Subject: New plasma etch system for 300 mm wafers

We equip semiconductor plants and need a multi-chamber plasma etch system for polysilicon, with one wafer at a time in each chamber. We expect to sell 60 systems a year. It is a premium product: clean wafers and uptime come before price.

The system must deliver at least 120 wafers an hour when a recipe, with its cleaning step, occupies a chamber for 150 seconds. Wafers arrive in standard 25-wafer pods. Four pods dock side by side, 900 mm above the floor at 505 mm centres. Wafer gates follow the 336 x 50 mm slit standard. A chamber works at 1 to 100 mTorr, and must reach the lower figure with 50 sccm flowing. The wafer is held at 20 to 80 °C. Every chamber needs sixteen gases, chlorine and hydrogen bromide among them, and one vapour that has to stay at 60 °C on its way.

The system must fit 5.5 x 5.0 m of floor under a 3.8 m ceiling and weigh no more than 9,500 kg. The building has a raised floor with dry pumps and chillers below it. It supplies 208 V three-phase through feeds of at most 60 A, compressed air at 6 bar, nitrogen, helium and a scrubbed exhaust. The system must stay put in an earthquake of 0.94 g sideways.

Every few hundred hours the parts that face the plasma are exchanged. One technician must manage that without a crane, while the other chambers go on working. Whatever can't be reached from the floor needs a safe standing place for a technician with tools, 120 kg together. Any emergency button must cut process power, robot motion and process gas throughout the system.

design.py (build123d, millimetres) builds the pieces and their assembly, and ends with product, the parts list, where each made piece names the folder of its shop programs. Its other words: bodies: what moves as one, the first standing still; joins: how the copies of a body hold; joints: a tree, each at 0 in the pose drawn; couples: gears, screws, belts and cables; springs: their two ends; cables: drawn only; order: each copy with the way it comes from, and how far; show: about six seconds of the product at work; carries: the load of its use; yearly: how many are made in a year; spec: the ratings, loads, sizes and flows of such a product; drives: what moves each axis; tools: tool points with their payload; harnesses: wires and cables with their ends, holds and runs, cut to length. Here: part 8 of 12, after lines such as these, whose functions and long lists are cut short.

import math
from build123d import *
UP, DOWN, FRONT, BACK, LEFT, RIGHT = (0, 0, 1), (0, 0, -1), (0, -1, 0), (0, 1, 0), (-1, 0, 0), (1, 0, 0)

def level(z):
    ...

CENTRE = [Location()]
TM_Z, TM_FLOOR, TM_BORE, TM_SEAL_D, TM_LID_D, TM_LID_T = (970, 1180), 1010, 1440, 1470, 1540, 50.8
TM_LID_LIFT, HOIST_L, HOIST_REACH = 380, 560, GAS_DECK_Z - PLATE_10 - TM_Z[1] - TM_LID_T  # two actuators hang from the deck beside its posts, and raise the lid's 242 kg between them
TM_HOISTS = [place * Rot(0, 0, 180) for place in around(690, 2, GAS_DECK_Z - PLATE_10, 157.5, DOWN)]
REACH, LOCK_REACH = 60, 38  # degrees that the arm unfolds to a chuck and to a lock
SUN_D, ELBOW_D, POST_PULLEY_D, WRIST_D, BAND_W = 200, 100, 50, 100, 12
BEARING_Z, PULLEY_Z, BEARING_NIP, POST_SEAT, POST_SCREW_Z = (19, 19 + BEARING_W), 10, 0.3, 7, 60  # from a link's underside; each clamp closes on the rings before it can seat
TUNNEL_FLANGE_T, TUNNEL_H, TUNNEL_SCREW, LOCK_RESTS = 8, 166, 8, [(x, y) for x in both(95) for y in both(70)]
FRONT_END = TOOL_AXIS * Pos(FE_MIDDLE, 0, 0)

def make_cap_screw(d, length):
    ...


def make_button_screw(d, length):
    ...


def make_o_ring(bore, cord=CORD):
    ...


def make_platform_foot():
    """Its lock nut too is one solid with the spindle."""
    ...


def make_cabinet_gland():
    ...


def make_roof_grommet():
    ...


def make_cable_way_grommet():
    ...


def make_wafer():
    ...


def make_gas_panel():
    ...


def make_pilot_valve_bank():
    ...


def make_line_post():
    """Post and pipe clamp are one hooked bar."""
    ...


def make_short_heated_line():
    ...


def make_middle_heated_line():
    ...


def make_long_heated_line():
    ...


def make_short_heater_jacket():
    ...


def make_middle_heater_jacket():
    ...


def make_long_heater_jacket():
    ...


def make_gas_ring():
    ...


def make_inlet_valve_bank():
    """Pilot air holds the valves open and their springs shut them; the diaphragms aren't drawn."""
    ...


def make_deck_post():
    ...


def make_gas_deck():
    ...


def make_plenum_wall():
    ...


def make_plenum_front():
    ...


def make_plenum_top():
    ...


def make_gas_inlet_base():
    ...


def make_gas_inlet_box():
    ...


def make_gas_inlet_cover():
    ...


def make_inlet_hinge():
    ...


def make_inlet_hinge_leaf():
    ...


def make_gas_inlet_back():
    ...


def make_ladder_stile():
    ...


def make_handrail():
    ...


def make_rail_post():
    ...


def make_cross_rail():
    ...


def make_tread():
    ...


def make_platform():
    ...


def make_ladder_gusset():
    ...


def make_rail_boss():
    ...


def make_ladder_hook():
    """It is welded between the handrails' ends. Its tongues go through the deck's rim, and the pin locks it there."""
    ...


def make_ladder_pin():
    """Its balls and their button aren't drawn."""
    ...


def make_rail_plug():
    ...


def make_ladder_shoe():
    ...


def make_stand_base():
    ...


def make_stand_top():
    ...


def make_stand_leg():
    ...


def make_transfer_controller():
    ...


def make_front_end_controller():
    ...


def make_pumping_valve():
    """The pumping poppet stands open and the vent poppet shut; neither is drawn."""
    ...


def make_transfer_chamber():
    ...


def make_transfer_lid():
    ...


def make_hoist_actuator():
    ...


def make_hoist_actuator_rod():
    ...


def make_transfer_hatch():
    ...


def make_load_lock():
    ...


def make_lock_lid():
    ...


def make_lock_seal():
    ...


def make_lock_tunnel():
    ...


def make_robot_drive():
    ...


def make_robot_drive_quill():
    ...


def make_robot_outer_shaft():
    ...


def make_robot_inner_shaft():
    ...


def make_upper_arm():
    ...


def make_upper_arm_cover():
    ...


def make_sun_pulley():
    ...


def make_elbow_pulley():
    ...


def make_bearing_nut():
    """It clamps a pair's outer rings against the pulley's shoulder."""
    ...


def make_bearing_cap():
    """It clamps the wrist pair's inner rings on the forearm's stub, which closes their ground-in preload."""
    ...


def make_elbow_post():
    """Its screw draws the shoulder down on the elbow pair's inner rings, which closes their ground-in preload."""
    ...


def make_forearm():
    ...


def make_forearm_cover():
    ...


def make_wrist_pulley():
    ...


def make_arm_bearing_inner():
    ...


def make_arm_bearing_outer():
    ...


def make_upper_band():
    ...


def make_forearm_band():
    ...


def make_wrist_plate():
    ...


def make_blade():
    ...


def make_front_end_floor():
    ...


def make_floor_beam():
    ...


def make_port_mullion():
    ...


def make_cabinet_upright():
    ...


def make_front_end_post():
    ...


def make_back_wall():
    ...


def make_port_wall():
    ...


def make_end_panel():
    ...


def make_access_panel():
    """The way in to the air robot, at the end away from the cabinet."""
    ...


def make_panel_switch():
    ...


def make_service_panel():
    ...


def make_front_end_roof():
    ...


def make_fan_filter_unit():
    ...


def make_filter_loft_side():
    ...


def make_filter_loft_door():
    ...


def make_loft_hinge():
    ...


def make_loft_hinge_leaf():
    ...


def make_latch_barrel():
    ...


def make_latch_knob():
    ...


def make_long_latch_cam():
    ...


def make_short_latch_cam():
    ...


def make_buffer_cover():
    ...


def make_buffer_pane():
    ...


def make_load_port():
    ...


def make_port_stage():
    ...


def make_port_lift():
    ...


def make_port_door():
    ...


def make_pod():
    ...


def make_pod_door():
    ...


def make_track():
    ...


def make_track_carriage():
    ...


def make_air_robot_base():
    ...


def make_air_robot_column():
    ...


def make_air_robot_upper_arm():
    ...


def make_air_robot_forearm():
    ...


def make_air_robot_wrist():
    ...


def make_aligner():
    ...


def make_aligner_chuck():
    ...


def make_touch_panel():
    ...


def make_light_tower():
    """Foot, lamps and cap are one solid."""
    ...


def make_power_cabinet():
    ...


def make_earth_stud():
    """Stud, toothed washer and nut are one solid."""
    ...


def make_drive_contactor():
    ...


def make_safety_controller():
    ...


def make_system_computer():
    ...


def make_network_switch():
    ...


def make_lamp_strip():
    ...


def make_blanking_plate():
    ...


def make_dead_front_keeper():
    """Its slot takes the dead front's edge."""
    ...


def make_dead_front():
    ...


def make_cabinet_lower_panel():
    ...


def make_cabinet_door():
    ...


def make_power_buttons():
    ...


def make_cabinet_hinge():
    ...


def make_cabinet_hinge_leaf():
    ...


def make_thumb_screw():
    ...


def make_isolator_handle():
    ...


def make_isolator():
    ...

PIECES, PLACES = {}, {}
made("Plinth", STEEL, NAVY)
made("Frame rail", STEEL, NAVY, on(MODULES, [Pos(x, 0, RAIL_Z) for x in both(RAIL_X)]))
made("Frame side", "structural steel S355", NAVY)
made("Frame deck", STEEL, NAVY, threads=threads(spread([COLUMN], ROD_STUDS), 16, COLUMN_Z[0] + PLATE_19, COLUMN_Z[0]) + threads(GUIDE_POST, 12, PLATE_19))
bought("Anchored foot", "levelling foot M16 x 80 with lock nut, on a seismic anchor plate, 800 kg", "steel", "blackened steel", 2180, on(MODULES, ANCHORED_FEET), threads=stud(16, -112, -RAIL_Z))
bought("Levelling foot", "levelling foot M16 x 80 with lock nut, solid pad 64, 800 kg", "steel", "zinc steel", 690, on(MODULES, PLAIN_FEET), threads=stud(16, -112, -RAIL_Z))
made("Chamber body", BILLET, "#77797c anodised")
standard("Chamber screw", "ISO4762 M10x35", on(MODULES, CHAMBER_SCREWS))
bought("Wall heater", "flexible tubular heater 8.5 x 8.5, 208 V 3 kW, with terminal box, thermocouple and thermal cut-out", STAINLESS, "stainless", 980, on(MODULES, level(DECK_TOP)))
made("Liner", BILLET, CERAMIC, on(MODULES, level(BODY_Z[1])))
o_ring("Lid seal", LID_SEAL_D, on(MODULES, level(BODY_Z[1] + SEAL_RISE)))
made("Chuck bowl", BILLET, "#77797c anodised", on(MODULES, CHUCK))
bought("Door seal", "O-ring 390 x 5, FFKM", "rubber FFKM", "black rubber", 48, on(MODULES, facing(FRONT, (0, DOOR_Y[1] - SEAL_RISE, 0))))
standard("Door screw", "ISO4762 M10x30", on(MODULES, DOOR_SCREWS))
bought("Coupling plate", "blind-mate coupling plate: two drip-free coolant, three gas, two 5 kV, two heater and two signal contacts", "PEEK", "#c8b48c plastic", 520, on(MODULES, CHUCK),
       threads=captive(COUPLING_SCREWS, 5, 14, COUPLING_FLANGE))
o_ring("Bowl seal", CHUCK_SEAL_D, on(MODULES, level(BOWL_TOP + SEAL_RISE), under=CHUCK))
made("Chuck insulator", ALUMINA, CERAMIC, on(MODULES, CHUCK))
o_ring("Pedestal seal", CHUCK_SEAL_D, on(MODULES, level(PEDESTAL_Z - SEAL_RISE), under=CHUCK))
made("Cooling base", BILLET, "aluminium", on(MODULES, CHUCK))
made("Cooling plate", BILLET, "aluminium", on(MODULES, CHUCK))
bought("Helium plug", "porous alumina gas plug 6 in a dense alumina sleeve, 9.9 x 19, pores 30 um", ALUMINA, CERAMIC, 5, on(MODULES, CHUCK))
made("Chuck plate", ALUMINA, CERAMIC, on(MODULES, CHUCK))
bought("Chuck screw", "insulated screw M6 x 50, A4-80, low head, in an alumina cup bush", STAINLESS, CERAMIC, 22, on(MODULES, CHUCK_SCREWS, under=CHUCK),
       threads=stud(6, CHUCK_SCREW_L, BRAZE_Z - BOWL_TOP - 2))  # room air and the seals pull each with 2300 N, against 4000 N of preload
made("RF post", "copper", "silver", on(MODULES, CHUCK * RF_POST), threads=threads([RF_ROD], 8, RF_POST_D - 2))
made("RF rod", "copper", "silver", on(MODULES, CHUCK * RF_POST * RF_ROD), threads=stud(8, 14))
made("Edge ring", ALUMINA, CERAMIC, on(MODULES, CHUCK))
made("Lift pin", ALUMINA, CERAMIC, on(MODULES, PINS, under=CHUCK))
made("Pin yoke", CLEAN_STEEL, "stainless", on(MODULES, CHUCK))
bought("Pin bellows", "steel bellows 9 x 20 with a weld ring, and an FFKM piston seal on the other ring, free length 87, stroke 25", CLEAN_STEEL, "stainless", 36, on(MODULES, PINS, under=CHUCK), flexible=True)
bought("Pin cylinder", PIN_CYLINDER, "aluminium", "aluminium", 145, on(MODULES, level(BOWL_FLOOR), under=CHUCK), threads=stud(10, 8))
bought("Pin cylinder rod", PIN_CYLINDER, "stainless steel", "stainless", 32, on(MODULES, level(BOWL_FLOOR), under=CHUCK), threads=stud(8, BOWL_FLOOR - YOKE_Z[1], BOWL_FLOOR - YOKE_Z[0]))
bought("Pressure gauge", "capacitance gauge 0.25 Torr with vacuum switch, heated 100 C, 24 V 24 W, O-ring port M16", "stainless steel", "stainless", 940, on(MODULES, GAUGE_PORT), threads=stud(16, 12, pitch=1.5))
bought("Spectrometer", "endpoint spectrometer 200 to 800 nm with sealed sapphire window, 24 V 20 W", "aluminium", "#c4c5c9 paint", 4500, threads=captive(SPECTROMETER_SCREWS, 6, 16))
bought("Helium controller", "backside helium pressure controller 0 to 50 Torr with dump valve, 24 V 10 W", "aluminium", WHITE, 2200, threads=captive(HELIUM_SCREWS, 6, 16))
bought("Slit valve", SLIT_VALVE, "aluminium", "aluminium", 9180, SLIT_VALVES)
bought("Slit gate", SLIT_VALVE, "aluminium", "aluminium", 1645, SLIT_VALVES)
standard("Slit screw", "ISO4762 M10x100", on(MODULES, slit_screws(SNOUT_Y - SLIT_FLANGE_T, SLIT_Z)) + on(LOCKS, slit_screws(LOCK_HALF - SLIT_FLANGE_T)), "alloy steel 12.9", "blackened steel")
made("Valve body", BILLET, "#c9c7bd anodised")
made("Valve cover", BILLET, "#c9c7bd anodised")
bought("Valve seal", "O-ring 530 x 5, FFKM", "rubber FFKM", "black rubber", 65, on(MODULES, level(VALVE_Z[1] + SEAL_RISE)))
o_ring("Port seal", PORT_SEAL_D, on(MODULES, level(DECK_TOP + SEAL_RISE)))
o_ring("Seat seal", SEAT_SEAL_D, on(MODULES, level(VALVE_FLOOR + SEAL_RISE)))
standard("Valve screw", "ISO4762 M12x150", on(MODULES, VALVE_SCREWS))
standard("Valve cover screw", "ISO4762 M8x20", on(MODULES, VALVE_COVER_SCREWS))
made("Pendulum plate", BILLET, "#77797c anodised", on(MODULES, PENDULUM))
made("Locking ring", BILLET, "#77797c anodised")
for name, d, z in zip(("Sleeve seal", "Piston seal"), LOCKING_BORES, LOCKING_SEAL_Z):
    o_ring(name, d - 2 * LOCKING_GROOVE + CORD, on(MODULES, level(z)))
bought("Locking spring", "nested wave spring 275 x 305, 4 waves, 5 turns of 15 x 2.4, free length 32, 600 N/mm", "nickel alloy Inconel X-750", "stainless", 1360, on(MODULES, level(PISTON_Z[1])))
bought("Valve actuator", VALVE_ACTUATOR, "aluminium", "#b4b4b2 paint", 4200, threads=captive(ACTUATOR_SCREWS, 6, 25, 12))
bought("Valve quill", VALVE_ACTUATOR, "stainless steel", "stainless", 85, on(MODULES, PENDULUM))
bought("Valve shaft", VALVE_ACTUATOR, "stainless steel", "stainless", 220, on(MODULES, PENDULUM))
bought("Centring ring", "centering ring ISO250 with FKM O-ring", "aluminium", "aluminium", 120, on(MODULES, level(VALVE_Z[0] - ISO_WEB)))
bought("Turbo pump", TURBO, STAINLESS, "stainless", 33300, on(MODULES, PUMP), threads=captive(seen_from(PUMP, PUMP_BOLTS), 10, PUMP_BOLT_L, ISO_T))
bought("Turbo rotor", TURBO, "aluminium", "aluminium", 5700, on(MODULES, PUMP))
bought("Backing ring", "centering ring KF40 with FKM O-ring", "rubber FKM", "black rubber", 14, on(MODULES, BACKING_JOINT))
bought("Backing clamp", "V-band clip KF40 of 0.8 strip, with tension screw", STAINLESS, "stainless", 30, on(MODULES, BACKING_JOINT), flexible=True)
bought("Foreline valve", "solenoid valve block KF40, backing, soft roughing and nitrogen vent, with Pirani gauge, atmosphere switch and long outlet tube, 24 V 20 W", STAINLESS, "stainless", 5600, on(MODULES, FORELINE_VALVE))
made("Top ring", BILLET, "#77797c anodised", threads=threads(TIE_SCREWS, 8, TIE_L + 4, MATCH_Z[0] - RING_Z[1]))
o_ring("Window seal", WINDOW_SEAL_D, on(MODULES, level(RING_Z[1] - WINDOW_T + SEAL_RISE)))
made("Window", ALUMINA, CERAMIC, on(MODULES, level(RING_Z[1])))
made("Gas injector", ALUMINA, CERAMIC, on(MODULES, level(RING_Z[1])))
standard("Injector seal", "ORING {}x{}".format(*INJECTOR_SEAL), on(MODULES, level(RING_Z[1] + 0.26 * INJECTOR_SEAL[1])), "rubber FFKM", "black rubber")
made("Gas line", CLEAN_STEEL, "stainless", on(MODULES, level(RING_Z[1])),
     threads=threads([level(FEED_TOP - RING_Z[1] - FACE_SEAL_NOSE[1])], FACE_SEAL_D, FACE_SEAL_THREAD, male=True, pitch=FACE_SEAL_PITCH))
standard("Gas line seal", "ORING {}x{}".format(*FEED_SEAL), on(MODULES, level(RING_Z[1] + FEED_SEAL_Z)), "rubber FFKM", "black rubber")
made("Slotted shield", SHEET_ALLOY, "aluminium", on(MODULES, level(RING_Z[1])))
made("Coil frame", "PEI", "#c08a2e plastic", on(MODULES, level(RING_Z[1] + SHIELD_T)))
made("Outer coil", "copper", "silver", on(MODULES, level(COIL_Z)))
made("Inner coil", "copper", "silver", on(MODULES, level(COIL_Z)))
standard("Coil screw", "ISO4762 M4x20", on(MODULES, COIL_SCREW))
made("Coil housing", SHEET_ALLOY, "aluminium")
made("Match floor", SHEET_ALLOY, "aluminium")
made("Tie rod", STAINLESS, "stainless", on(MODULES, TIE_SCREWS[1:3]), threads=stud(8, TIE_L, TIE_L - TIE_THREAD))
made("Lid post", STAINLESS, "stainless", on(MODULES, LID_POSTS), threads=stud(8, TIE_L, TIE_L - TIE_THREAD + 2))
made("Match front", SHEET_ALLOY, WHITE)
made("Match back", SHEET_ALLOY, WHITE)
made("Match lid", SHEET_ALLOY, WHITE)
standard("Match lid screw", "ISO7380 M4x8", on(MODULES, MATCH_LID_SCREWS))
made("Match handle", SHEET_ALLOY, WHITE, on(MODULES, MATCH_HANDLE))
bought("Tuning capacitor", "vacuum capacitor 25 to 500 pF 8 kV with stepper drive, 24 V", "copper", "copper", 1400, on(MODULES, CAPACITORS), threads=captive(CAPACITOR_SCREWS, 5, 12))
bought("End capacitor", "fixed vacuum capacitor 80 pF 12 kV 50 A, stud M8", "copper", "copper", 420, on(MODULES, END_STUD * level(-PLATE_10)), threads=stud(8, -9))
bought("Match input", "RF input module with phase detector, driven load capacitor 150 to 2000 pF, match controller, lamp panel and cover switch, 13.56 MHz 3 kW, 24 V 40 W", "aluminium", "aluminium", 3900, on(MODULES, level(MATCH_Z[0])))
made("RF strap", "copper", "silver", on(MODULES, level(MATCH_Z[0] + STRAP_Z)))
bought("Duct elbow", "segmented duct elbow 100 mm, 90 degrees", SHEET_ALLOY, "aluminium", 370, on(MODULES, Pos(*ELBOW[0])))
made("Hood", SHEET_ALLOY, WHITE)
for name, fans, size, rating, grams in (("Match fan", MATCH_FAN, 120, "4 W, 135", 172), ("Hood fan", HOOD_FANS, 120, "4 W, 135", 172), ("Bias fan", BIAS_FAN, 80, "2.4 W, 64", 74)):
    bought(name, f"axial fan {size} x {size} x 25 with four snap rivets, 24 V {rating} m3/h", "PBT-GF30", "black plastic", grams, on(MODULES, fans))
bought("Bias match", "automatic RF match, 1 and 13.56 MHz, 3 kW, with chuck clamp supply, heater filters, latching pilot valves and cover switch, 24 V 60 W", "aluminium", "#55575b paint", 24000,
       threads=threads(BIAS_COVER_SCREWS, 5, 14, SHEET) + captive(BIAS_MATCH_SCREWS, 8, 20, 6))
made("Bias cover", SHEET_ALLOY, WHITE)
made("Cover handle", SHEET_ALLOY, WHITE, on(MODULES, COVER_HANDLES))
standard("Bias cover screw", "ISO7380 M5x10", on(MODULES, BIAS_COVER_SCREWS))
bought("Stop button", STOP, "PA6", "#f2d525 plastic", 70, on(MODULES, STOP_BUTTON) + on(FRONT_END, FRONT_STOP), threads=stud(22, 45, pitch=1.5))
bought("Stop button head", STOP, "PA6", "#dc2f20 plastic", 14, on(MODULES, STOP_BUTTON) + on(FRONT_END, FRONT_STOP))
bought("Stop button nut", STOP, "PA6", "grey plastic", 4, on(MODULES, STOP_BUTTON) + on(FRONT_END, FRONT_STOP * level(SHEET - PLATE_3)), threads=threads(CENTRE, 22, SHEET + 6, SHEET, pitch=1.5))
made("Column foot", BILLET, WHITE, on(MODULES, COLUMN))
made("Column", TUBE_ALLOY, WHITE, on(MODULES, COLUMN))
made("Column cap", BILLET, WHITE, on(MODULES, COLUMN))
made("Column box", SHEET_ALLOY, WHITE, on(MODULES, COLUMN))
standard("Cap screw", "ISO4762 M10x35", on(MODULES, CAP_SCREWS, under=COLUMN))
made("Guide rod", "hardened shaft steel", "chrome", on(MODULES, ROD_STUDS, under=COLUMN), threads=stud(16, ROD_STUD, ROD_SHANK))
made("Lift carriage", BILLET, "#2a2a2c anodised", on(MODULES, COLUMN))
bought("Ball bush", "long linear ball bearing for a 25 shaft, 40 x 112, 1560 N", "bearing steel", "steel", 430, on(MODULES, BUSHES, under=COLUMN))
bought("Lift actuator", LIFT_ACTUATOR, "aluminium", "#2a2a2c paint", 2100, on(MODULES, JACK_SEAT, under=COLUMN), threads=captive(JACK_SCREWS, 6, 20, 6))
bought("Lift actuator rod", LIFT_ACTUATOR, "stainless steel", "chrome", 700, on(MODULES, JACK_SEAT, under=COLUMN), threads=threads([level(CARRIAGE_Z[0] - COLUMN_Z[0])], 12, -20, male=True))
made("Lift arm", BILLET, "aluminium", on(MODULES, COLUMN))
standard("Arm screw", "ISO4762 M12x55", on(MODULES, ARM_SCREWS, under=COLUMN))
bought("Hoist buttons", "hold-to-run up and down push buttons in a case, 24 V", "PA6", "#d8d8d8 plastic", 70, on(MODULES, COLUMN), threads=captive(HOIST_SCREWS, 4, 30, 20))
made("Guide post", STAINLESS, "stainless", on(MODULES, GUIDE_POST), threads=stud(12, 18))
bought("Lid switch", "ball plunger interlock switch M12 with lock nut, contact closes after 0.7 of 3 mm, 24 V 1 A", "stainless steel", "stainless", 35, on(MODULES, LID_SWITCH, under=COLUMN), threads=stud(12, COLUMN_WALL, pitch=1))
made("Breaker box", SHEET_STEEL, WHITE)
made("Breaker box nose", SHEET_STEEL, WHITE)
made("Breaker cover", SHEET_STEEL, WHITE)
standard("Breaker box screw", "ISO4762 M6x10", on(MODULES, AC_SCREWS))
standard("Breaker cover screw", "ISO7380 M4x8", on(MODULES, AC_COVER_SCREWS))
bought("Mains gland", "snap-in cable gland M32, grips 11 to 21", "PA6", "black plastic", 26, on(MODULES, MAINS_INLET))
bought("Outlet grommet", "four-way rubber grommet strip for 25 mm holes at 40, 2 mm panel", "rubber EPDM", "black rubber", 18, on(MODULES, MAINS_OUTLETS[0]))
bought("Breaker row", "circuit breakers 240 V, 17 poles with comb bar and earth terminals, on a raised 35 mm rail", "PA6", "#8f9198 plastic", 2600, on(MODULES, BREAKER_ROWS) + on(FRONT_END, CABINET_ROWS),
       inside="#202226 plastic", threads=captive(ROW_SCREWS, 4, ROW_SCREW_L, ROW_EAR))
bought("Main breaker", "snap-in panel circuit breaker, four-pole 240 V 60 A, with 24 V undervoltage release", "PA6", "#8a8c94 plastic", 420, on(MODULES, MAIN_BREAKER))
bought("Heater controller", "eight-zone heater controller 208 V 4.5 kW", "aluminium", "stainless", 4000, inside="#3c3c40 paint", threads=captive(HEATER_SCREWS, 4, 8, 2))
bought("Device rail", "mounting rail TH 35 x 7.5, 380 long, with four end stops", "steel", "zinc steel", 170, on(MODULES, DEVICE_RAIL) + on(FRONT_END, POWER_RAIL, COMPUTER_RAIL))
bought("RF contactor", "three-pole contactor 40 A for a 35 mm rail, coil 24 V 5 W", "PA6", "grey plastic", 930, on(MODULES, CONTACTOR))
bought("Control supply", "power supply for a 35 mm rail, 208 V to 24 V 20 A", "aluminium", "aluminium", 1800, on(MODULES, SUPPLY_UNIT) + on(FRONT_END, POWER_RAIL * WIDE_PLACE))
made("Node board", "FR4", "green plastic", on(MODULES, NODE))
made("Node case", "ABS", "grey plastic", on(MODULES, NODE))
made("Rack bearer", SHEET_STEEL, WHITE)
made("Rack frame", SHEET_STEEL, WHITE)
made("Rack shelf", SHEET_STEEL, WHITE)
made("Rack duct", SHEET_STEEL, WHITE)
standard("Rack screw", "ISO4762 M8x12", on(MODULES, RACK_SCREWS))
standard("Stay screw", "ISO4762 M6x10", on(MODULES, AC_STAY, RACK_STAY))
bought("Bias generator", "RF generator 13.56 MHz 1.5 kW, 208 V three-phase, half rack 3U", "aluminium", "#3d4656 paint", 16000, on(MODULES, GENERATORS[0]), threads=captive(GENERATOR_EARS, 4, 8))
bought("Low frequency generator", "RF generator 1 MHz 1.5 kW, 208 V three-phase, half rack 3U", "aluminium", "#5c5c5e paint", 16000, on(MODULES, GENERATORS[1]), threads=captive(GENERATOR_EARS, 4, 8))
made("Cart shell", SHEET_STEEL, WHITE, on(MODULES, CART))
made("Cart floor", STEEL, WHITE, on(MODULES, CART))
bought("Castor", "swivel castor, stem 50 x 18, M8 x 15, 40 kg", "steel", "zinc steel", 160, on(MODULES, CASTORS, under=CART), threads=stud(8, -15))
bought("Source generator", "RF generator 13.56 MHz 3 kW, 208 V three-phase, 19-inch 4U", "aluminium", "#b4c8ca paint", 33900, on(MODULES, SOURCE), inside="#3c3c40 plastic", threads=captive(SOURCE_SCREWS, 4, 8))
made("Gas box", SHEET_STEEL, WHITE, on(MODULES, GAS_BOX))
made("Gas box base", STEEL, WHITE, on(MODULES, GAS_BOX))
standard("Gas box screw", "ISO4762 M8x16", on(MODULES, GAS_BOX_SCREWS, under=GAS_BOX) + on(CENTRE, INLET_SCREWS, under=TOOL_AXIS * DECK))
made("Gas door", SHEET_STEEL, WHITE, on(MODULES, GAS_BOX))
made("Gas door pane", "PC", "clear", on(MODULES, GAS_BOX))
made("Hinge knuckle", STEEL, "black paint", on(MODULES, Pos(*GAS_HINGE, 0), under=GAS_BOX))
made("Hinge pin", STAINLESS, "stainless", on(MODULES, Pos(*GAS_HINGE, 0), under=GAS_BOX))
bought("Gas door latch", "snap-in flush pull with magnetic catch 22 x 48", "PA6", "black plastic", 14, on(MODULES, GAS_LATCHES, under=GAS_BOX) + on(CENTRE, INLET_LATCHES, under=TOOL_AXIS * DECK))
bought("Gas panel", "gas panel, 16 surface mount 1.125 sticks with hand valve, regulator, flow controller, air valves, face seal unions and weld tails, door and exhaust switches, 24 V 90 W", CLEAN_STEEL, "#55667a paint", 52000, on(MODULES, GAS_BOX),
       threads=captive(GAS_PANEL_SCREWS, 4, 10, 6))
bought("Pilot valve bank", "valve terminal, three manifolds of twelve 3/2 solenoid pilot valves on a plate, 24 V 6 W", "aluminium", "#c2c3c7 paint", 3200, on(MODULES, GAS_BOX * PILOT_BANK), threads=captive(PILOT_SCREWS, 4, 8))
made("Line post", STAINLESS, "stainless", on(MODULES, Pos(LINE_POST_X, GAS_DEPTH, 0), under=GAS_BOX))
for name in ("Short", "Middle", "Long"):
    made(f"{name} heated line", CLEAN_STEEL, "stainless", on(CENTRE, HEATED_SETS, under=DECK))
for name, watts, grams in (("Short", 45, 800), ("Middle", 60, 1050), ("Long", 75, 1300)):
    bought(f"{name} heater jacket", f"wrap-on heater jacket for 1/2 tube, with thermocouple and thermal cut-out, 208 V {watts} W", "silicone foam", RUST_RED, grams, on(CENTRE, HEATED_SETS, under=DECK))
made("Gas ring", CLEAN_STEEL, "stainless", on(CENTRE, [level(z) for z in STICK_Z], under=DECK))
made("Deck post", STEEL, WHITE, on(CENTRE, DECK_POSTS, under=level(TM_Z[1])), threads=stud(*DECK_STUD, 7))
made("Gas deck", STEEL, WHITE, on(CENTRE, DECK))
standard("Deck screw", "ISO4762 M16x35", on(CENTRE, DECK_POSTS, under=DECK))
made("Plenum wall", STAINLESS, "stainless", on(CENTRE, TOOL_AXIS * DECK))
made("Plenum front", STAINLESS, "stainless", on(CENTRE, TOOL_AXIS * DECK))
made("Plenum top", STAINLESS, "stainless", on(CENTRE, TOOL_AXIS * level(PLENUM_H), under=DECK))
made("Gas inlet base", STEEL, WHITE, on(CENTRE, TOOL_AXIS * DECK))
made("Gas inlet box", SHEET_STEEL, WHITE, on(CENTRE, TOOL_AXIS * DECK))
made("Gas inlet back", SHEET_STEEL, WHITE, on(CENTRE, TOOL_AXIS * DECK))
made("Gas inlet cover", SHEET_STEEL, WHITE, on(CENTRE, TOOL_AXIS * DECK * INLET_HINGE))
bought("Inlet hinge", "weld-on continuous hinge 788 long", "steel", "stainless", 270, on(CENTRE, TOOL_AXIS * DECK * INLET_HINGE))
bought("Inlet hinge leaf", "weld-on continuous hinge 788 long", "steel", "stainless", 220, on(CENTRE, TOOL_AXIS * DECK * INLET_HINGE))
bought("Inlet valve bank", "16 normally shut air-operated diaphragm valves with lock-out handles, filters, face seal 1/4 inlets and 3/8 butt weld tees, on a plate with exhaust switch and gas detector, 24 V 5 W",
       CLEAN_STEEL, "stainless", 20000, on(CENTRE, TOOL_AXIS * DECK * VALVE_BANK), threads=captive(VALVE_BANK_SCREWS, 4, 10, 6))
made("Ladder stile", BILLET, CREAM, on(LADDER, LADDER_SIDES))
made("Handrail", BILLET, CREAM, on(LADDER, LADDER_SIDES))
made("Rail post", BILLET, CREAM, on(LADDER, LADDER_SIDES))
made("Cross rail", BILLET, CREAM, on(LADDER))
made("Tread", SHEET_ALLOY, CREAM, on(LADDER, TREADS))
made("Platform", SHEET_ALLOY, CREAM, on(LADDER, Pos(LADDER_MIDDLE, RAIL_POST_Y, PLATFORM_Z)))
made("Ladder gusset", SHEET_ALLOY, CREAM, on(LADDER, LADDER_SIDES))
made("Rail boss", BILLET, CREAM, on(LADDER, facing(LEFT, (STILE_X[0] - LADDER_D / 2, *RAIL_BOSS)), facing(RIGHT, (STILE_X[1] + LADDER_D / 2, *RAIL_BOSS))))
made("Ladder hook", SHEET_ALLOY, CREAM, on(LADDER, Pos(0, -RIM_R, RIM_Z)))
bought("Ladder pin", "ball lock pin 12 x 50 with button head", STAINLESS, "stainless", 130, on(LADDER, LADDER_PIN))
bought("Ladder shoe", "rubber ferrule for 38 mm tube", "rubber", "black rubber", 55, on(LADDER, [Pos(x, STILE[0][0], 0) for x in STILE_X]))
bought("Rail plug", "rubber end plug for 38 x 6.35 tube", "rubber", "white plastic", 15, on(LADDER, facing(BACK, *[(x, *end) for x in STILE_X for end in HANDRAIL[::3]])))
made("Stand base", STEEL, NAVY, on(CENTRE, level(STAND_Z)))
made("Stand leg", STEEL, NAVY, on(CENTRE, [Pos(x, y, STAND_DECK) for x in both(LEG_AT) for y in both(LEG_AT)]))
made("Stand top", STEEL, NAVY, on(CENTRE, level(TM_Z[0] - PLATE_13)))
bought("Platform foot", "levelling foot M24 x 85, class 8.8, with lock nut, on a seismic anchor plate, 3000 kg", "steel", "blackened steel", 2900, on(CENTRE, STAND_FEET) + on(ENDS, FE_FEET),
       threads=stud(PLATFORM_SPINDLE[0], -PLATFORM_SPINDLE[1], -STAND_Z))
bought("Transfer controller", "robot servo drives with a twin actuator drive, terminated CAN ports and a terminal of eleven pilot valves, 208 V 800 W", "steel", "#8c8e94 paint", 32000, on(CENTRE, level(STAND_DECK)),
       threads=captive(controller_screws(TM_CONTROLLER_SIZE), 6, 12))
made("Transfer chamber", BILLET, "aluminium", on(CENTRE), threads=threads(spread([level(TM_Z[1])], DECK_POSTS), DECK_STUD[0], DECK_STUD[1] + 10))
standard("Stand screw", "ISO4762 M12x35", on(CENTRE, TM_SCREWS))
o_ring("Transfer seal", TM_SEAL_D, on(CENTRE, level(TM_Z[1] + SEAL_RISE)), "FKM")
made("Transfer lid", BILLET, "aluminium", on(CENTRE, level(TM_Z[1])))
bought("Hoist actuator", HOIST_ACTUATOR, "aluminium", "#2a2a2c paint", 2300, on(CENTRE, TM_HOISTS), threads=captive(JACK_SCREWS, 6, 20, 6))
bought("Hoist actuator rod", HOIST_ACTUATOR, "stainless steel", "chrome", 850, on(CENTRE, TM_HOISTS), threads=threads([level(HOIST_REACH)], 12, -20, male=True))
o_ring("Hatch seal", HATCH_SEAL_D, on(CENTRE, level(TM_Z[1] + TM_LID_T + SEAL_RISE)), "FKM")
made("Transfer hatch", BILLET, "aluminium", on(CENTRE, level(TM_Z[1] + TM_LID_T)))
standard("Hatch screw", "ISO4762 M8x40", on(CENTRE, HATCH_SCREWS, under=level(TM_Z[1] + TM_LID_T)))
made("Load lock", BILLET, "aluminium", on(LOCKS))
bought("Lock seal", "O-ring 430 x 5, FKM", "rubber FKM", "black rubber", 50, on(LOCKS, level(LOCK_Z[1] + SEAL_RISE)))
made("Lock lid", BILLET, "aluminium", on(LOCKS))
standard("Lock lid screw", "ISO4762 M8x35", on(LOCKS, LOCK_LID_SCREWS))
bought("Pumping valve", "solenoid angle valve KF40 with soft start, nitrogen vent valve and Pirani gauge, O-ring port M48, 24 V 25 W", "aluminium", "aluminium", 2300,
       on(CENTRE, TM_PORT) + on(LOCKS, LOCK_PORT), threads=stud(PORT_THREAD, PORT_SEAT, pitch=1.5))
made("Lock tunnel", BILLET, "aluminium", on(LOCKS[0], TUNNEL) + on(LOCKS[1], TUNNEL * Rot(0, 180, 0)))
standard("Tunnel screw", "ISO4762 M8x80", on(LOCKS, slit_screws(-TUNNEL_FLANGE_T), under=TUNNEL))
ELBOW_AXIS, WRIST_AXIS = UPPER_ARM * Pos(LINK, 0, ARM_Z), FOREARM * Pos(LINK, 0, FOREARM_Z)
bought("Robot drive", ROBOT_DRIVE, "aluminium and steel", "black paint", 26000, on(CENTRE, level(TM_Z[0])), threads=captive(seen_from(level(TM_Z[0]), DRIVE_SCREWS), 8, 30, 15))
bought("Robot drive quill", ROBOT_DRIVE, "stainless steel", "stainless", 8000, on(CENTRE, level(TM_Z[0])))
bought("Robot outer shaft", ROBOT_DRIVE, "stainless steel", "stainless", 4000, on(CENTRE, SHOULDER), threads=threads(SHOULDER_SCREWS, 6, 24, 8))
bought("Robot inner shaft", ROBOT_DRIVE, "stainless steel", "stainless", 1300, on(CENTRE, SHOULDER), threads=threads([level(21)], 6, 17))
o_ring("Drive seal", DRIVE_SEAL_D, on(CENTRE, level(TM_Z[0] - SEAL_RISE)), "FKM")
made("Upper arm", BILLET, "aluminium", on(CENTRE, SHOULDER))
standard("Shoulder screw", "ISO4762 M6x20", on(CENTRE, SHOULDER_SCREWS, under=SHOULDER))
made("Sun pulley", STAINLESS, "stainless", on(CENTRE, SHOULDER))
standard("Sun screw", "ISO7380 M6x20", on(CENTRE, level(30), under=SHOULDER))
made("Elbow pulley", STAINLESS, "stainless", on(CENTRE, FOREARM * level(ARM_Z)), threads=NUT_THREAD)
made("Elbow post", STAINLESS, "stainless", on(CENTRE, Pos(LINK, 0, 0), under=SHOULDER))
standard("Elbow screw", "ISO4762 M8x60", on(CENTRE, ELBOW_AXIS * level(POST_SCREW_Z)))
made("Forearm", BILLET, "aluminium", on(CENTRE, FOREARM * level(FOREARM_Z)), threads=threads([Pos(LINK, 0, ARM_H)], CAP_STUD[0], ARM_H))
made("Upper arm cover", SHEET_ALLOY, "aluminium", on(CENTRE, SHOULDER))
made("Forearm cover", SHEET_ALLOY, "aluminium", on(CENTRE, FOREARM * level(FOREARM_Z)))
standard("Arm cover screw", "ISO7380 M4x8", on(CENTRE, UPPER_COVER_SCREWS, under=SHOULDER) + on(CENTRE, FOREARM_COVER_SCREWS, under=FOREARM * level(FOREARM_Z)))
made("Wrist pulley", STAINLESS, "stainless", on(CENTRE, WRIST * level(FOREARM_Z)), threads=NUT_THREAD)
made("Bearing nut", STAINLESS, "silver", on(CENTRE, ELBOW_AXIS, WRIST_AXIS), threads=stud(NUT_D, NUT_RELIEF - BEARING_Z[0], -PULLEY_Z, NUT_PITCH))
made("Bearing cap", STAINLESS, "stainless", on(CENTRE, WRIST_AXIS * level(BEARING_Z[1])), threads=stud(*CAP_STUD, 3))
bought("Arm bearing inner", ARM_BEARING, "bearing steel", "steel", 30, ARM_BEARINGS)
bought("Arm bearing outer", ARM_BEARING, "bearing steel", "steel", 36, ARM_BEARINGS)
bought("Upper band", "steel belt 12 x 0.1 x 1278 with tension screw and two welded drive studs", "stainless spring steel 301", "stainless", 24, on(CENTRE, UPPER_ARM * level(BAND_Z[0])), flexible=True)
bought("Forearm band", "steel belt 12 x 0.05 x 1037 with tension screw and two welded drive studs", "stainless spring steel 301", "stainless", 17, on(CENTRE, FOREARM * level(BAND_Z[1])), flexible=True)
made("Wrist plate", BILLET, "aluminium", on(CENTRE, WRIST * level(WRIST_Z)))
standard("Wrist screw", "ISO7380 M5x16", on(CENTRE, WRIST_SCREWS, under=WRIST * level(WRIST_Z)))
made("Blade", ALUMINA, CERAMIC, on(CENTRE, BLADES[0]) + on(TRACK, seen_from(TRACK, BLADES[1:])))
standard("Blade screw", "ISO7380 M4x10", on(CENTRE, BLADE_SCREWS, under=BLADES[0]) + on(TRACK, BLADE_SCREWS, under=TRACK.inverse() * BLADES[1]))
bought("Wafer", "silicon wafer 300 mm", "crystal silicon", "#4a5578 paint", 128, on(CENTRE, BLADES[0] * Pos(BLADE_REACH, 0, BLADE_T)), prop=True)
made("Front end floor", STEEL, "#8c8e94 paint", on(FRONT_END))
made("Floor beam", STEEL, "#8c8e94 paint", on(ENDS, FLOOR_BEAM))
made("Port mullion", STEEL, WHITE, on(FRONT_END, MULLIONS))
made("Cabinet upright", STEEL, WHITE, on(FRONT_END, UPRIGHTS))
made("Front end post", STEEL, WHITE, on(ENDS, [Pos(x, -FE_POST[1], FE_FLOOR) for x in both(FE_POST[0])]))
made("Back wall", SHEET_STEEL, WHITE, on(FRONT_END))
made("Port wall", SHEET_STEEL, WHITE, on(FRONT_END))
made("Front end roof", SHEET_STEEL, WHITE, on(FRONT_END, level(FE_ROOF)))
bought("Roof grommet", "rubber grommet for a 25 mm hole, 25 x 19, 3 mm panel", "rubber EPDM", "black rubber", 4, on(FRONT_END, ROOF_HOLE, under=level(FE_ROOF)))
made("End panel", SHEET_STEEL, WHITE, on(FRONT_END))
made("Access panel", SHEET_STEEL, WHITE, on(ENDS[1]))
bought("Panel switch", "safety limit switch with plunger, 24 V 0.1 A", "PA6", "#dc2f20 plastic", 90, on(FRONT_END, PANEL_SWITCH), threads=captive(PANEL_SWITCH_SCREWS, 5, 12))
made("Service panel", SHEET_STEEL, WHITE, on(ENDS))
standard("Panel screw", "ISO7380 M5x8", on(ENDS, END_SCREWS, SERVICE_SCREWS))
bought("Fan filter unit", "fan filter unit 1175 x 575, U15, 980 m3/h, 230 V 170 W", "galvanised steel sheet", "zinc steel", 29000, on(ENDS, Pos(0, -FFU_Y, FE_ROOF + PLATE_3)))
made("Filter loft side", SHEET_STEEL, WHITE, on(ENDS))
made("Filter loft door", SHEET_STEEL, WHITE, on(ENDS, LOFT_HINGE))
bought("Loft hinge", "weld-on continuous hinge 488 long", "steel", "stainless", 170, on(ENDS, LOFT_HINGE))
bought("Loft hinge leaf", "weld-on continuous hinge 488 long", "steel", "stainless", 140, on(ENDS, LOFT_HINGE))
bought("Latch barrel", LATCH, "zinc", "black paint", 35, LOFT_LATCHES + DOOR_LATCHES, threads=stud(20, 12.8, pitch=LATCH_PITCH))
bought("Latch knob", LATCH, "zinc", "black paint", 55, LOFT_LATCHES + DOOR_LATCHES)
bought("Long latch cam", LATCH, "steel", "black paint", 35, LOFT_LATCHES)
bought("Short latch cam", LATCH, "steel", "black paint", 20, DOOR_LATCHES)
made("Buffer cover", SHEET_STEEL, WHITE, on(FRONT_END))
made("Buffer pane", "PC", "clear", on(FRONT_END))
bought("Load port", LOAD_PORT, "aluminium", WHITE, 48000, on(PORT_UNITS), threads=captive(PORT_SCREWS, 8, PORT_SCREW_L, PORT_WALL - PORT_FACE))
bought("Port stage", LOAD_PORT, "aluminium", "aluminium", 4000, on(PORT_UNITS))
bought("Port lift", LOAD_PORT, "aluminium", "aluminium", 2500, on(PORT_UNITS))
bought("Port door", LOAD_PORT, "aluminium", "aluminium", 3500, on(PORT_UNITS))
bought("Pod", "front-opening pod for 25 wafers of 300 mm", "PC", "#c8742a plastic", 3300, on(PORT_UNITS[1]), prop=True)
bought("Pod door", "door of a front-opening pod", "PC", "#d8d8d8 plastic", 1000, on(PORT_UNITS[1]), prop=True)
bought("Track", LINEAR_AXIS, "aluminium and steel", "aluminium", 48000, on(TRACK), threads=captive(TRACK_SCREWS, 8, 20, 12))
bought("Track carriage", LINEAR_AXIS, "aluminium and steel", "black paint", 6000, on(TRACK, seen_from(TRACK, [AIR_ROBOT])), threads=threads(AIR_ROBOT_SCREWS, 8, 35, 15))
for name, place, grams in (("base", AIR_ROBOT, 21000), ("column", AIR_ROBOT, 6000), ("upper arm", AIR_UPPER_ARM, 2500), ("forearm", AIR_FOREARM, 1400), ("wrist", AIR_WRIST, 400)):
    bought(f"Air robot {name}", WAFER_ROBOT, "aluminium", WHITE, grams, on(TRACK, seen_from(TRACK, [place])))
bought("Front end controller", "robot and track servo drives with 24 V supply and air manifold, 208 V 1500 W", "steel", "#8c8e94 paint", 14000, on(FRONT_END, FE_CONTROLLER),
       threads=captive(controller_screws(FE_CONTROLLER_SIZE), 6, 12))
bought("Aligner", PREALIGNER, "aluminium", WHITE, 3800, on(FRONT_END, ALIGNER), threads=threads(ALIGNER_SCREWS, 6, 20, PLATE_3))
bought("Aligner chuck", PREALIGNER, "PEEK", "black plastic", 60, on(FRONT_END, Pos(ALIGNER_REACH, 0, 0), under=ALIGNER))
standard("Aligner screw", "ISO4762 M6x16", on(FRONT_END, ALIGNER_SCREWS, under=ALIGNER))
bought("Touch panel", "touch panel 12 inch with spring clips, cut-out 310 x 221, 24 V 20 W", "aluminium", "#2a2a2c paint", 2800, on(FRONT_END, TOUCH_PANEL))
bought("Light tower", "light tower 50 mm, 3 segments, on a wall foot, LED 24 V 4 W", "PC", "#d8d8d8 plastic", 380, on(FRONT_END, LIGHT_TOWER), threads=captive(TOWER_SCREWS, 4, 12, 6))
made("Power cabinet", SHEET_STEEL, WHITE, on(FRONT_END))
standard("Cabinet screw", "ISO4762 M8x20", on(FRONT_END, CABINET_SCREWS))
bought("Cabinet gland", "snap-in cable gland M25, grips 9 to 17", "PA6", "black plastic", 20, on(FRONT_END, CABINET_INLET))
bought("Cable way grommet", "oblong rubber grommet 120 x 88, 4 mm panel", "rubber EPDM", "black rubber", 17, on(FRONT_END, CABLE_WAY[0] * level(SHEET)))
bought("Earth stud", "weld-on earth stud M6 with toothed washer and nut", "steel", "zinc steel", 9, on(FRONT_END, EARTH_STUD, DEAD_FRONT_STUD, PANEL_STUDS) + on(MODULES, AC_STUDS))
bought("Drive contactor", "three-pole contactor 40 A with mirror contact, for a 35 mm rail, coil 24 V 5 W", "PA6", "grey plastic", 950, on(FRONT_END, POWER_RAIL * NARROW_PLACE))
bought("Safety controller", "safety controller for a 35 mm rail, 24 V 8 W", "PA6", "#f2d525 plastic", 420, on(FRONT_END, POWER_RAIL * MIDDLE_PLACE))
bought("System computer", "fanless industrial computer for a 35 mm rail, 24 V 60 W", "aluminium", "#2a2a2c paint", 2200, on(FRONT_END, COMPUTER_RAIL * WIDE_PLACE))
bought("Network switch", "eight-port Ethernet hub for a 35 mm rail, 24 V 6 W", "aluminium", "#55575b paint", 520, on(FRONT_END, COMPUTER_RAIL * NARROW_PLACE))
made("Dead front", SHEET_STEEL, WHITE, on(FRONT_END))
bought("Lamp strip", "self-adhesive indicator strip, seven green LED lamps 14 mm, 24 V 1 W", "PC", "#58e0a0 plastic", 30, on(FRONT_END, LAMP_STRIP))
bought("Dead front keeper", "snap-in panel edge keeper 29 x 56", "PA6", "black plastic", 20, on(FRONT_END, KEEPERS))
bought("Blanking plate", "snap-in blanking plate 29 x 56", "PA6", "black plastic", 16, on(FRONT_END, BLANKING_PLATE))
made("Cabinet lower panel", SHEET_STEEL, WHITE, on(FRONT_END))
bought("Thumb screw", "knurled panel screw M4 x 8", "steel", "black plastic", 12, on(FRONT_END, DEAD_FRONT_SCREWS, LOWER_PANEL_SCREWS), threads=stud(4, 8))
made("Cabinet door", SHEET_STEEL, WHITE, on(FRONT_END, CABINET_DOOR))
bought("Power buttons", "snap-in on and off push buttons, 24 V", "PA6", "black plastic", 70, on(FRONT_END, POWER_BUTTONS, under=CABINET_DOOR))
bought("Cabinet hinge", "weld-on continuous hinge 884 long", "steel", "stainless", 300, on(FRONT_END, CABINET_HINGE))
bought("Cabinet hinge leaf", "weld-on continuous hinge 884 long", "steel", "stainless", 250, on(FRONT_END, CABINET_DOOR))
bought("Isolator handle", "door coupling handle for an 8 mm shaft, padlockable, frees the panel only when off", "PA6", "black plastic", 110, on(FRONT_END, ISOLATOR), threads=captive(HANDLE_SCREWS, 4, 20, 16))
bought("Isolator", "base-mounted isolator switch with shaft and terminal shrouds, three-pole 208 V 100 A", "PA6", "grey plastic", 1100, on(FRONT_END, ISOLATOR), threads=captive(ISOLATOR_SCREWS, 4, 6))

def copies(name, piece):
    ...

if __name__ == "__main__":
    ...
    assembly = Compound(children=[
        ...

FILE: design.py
        *copies("Gas panel", make_gas_panel()),  # Gas panel
        *copies("Pilot valve bank", make_pilot_valve_bank()),  # Pilot valve bank
        *copies("Line post", make_line_post()),  # Line post
        *copies("Short heated line", make_short_heated_line()),  # Short heated line
        *copies("Middle heated line", make_middle_heated_line()),  # Middle heated line
        *copies("Long heated line", make_long_heated_line()),  # Long heated line
        *copies("Short heater jacket", make_short_heater_jacket()),  # Short heater jacket
        *copies("Middle heater jacket", make_middle_heater_jacket()),  # Middle heater jacket
        *copies("Long heater jacket", make_long_heater_jacket()),  # Long heater jacket
        *copies("Gas ring", make_gas_ring()),  # Gas ring
        *copies("Deck post", make_deck_post()),  # Deck post
        *copies("Gas deck", make_gas_deck()),  # Gas deck
        *copies("Deck screw", make_cap_screw(16, 35)),  # Deck screw
        *copies("Plenum wall", make_plenum_wall()),  # Plenum wall
        *copies("Plenum front", make_plenum_front()),  # Plenum front
        *copies("Plenum top", make_plenum_top()),  # Plenum top
        *copies("Gas inlet base", make_gas_inlet_base()),  # Gas inlet base
        *copies("Gas inlet box", make_gas_inlet_box()),  # Gas inlet box
        *copies("Gas inlet back", make_gas_inlet_back()),  # Gas inlet back
        *copies("Gas inlet cover", make_gas_inlet_cover()),  # Gas inlet cover
        *copies("Inlet hinge", make_inlet_hinge()),  # Inlet hinge
        *copies("Inlet hinge leaf", make_inlet_hinge_leaf()),  # Inlet hinge leaf
        *copies("Inlet valve bank", make_inlet_valve_bank()),  # Inlet valve bank
        *copies("Ladder stile", make_ladder_stile()),  # Ladder stile
        *copies("Handrail", make_handrail()),  # Handrail
        *copies("Rail post", make_rail_post()),  # Rail post
        *copies("Cross rail", make_cross_rail()),  # Cross rail
        *copies("Tread", make_tread()),  # Tread
        *copies("Platform", make_platform()),  # Platform
        *copies("Ladder gusset", make_ladder_gusset()),  # Ladder gusset
        *copies("Rail boss", make_rail_boss()),  # Rail boss
        *copies("Ladder hook", make_ladder_hook()),  # Ladder hook
        *copies("Ladder pin", make_ladder_pin()),  # Ladder pin
        *copies("Ladder shoe", make_ladder_shoe()),  # Ladder shoe
        *copies("Rail plug", make_rail_plug()),  # Rail plug
        *copies("Stand base", make_stand_base()),  # Stand base
        *copies("Stand leg", make_stand_leg()),  # Stand leg
        *copies("Stand top", make_stand_top()),  # Stand top
        *copies("Platform foot", make_platform_foot()),  # Platform foot
        *copies("Transfer controller", make_transfer_controller()),  # Transfer controller
        *copies("Transfer chamber", make_transfer_chamber()),  # Transfer chamber
        *copies("Stand screw", make_cap_screw(12, 35)),  # Stand screw
        *copies("Transfer seal", make_o_ring(1465)),  # Transfer seal
        *copies("Transfer lid", make_transfer_lid()),  # Transfer lid
        *copies("Hoist actuator", make_hoist_actuator()),  # Hoist actuator
        *copies("Hoist actuator rod", make_hoist_actuator_rod()),  # Hoist actuator rod
        *copies("Hatch seal", make_o_ring(600)),  # Hatch seal
        *copies("Transfer hatch", make_transfer_hatch()),  # Transfer hatch
        *copies("Hatch screw", make_cap_screw(8, 40)),  # Hatch screw
        *copies("Load lock", make_load_lock()),  # Load lock
        *copies("Lock seal", make_lock_seal()),  # Lock seal
        *copies("Lock lid", make_lock_lid()),  # Lock lid
        *copies("Lock lid screw", make_cap_screw(8, 35)),  # Lock lid screw
        *copies("Pumping valve", make_pumping_valve()),  # Pumping valve
        *copies("Lock tunnel", make_lock_tunnel()),  # Lock tunnel
        *copies("Tunnel screw", make_cap_screw(TUNNEL_SCREW, 80)),  # Tunnel screw
        *copies("Robot drive", make_robot_drive()),  # Robot drive
        *copies("Robot drive quill", make_robot_drive_quill()),  # Robot drive quill
        *copies("Robot outer shaft", make_robot_outer_shaft()),  # Robot outer shaft
        *copies("Robot inner shaft", make_robot_inner_shaft()),  # Robot inner shaft
        *copies("Drive seal", make_o_ring(185)),  # Drive seal
        *copies("Upper arm", make_upper_arm()),  # Upper arm
        *copies("Shoulder screw", make_cap_screw(6, 20)),  # Shoulder screw
        *copies("Sun pulley", make_sun_pulley()),  # Sun pulley
        *copies("Sun screw", make_button_screw(6, 20)),  # Sun screw
        *copies("Elbow pulley", make_elbow_pulley()),  # Elbow pulley
        *copies("Elbow post", make_elbow_post()),  # Elbow post
        *copies("Elbow screw", make_cap_screw(8, 60)),  # Elbow screw
        *copies("Forearm", make_forearm()),  # Forearm
        *copies("Upper arm cover", make_upper_arm_cover()),  # Upper arm cover
        *copies("Forearm cover", make_forearm_cover()),  # Forearm cover
        *copies("Arm cover screw", make_button_screw(4, 8)),  # Arm cover screw
        *copies("Wrist pulley", make_wrist_pulley()),  # Wrist pulley
        *copies("Bearing nut", make_bearing_nut()),  # Bearing nut
        *copies("Bearing cap", make_bearing_cap()),  # Bearing cap
        *copies("Arm bearing inner", make_arm_bearing_inner()),  # Arm bearing inner
        *copies("Arm bearing outer", make_arm_bearing_outer()),  # Arm bearing outer
        *copies("Upper band", make_upper_band()),  # Upper band
        *copies("Forearm band", make_forearm_band()),  # Forearm band
        *copies("Wrist plate", make_wrist_plate()),  # Wrist plate
        *copies("Wrist screw", make_button_screw(5, 16)),  # Wrist screw
        *copies("Blade", make_blade()),  # Blade
        *copies("Blade screw", make_button_screw(4, 10)),  # Blade screw
        *copies("Wafer", make_wafer()),  # Wafer
        *copies("Front end floor", make_front_end_floor()),  # Front end floor
        *copies("Floor beam", make_floor_beam()),  # Floor beam
        *copies("Port mullion", make_port_mullion()),  # Port mullion
        *copies("Cabinet upright", make_cabinet_upright()),  # Cabinet upright
        *copies("Front end post", make_front_end_post()),  # Front end post
        *copies("Back wall", make_back_wall()),  # Back wall
        *copies("Port wall", make_port_wall()),  # Port wall
        *copies("Front end roof", make_front_end_roof()),  # Front end roof
        *copies("Roof grommet", make_roof_grommet()),  # Roof grommet
        *copies("End panel", make_end_panel()),  # End panel
        *copies("Access panel", make_access_panel()),  # Access panel
        *copies("Panel switch", make_panel_switch()),  # Panel switch
        *copies("Service panel", make_service_panel()),  # Service panel
        *copies("Panel screw", make_button_screw(5, 8)),  # Panel screw
        *copies("Fan filter unit", make_fan_filter_unit()),  # Fan filter unit
        *copies("Filter loft side", make_filter_loft_side()),  # Filter loft side
        *copies("Filter loft door", make_filter_loft_door()),  # Filter loft door
        *copies("Loft hinge", make_loft_hinge()),  # Loft hinge
        *copies("Loft hinge leaf", make_loft_hinge_leaf()),  # Loft hinge leaf
        *copies("Latch barrel", make_latch_barrel()),  # Latch barrel
        *copies("Latch knob", make_latch_knob()),  # Latch knob
        *copies("Long latch cam", make_long_latch_cam()),  # Long latch cam
        *copies("Short latch cam", make_short_latch_cam()),  # Short latch cam
        *copies("Buffer cover", make_buffer_cover()),  # Buffer cover
        *copies("Buffer pane", make_buffer_pane()),  # Buffer pane
        *copies("Load port", make_load_port()),  # Load port
        *copies("Port stage", make_port_stage()),  # Port stage
        *copies("Port lift", make_port_lift()),  # Port lift
        *copies("Port door", make_port_door()),  # Port door
        *copies("Pod", make_pod()),  # Pod
        *copies("Pod door", make_pod_door()),  # Pod door
        *copies("Track", make_track()),  # Track
        *copies("Track carriage", make_track_carriage()),  # Track carriage
        *copies("Air robot base", make_air_robot_base()),  # Air robot base
        *copies("Air robot column", make_air_robot_column()),  # Air robot column
        *copies("Air robot upper arm", make_air_robot_upper_arm()),  # Air robot upper arm
        *copies("Air robot forearm", make_air_robot_forearm()),  # Air robot forearm
        *copies("Air robot wrist", make_air_robot_wrist()),  # Air robot wrist
        *copies("Front end controller", make_front_end_controller()),  # Front end controller
        *copies("Aligner", make_aligner()),  # Aligner
        *copies("Aligner chuck", make_aligner_chuck()),  # Aligner chuck
        *copies("Aligner screw", make_cap_screw(6, 16)),  # Aligner screw
        *copies("Touch panel", make_touch_panel()),  # Touch panel
        *copies("Light tower", make_light_tower()),  # Light tower
        *copies("Power cabinet", make_power_cabinet()),  # Power cabinet
        *copies("Cabinet screw", make_cap_screw(8, 20)),  # Cabinet screw
        *copies("Cabinet gland", make_cabinet_gland()),  # Cabinet gland
        *copies("Cable way grommet", make_cable_way_grommet()),  # Cable way grommet
        *copies("Earth stud", make_earth_stud()),  # Earth stud
        *copies("Drive contactor", make_drive_contactor()),  # Drive contactor
        *copies("Safety controller", make_safety_controller()),  # Safety controller
        *copies("System computer", make_system_computer()),  # System computer
        *copies("Network switch", make_network_switch()),  # Network switch
        *copies("Dead front", make_dead_front()),  # Dead front
        *copies("Lamp strip", make_lamp_strip()),  # Lamp strip
        *copies("Dead front keeper", make_dead_front_keeper()),  # Dead front keeper
        *copies("Blanking plate", make_blanking_plate()),  # Blanking plate
        *copies("Cabinet lower panel", make_cabinet_lower_panel()),  # Cabinet lower panel
        *copies("Thumb screw", make_thumb_screw()),  # Thumb screw
        *copies("Cabinet door", make_cabinet_door()),  # Cabinet door
        *copies("Power buttons", make_power_buttons()),  # Power buttons
        *copies("Cabinet hinge", make_cabinet_hinge()),  # Cabinet hinge
        *copies("Cabinet hinge leaf", make_cabinet_hinge_leaf()),  # Cabinet hinge leaf
        *copies("Isolator handle", make_isolator_handle()),  # Isolator handle
        *copies("Isolator", make_isolator()),  # Isolator
    ])


# ---------------------------------------------------------------- How it moves and goes together
BODIES, JOINS, JOINTS, DRIVES, SPRINGS, ORDER = {"frame": []}, [], [], [], [], []


def of(owner, names):
    """The copies that a unit owns of the named pieces; "Slit gate 2" is its second one only."""
    found = []
    for name in names.split(", "):
        name, _, nth = name.rpartition(" ") if name[-1].isdigit() else (name, "", "")
        own = [f"{name}-{k + 1}" for k, (unit, _) in enumerate(PLACES[name]) if owner is None or unit is owner]
        found += [own[int(nth) - 1]] if nth else own
    return found


def last(name, count):
    return ", ".join(f"{name} {len(PLACES[name]) - k}" for k in range(count))


def place_of(copy):
    name, _, k = copy.rpartition("-")
    return PLACES[name][int(k) - 1][1]


def point(datum, p=(0, 0, 0)):
    return [round(v, 3) for v in (datum * Pos(*p)).position]


def way(datum, v):
    return [round(c, 6) for c in (datum * Pos(*v)).position - datum.position]


def join(owner, kind, *pairs):
    for first, second in pairs:
        for name in second.split(", "):
            a, b = of(owner, first), of(owner, name)
            JOINS.extend([p, q, kind] for p, q in (zip(a, b) if len(a) == len(b) else ((p, q) for p in a for q in b)))


def joint(name, kind, parent, moving, datum, axis, travel=None, by=None, drive=None, **more):
    """A joint, the body of the same name that it moves, and its drive: (rated, peak, speed, brake)."""
    BODIES[name] = moving
    JOINTS.append({"name": name, "type": kind, "on": parent, "moves": name, "at": point(datum), "axis": way(datum, axis), **({"range": list(travel)} if travel else {}), **more})
    if by:
        DRIVES.append({"joint": name, "by": by, **dict(zip(("rated", "peak", "speed", "brake"), drive))})


def steps(owner, *rows, tag=""):
    """Rows are (pieces, move, move...), the moves leading out from the place; a bare number is a travel along each copy's own axis."""
    out, datum = [], owner or FRONT_END
    for names, *moves in (row if isinstance(row, tuple) else (row,) for row in rows):
        put = [names + tag] if names[0] == "@" else of(owner, names)
        if not moves:
            out.append({"put": put})
        elif isinstance(moves[0], str):
            out.append({"put": put, "in_place": moves[0]})
        elif isinstance(moves[0], int):
            axes = {copy: way(place_of(copy), (0, 0, math.copysign(1, moves[0]))) for copy in put}
            out += [{"put": [copy for copy in put if axes[copy] == list(axis)], "from": list(axis), "travel": abs(moves[0])} for axis in dict.fromkeys(map(tuple, axes.values()))]
        elif len(moves) == 1:
            out.append({"put": put, "from": way(datum, Vector(moves[0]).normalized()), "travel": Vector(moves[0]).length})
        else:
            out.append({"put": put, "path": [way(datum, move) for move in moves]})
    return out


def group(name, owner, *rows, tag=""):
    ORDER.append({"group": name + tag, "steps": steps(owner, *rows, tag=tag)})


def dx(d):
    return d, 0, 0


def dy(d):
    return 0, d, 0


def dz(d):
    return 0, 0, d


# Transfer chamber, vacuum robot and locks
HUB = CENTRE[0]
join(HUB, "weld", ("Stand leg", "Stand base, Stand top"))
join(HUB, "press", ("Elbow pulley", "Forearm, Arm bearing outer 1"), ("Elbow post", "Upper arm, Arm bearing inner 1"), ("Forearm", "Arm bearing inner 2"), ("Wrist pulley", "Arm bearing outer 2"))
join(HUB, "rests", ("Wafer", "Blade"))
joint("robot lift", "slide", "frame", of(HUB, "Robot drive quill"), level(TM_Z[0] - 60), UP, (-5, 10), of(HUB, "Robot drive, Robot drive quill"), (2000, 4000, 30, True))
joint("robot turn", "hinge", "robot lift", of(HUB, "Robot outer shaft, Upper arm, Shoulder screw, Elbow post, Elbow screw, Arm bearing inner 1, Upper band, Upper arm cover, Arm cover screw 1, Arm cover screw 2"), level(TM_Z[0] - 60), UP, (-250, 190), of(HUB, "Robot drive quill, Robot outer shaft"), (40, 120, 120, False))
joint("robot reach", "hinge", "robot turn", of(HUB, "Robot inner shaft, Sun pulley, Sun screw"), level(TM_Z[0]), UP, (0, REACH), of(HUB, "Robot outer shaft, Robot inner shaft"), (40, 120, 120, False))
joint("robot elbow", "hinge", "robot turn", of(HUB, "Elbow pulley, Arm bearing outer 1, Bearing nut 1, Forearm, Arm bearing inner 2, Bearing cap, Forearm band, Forearm cover, Arm cover screw 3, Arm cover screw 4"), ELBOW_AXIS * level(sum(BEARING_Z) / 2), UP)
joint("robot wrist", "hinge", "robot elbow", of(HUB, "Wrist pulley, Arm bearing outer 2, Bearing nut 2, Wrist plate, Wrist screw, Blade, Blade screw, Wafer"), WRIST_AXIS * level(sum(BEARING_Z) / 2), UP)
joint("transfer lid", "slide", "frame", of(HUB, "Transfer lid, Hatch seal, Transfer hatch, Hatch screw, Hoist actuator rod"), TM_HOISTS[0] * level(HOIST_L - 40), DOWN, (0, TM_LID_LIFT), of(HUB, "Hoist actuator 1, Hoist actuator rod 1"), (4000, 4000, 5, True))

COUPLES = [{"follows": "robot elbow", "drive": "robot reach", "between": ["Elbow pulley-1", "Sun pulley-1"], "belt": "Upper band-1"},
           {"follows": "robot wrist", "drive": "robot elbow", "between": ["Wrist pulley-1", "Elbow post-1"], "belt": "Forearm band-1", "ratio": -POST_PULLEY_D / WRIST_D}]  # the post stands still in the upper arm
group("stand", HUB, "Stand base", ("Stand leg", dz(50)), ("Stand top", dz(50)), ("Platform foot", dz(-60)))
group("elbow", HUB, "Elbow pulley", ("Arm bearing outer 1, Arm bearing inner 1", dz(-40)), ("Bearing nut 1", dz(-40)), ("Forearm", dz(40)))
group("wrist", HUB, "Wrist pulley", ("Arm bearing outer 2, Arm bearing inner 2", dz(-40)), ("Bearing nut 2", dz(-40)))
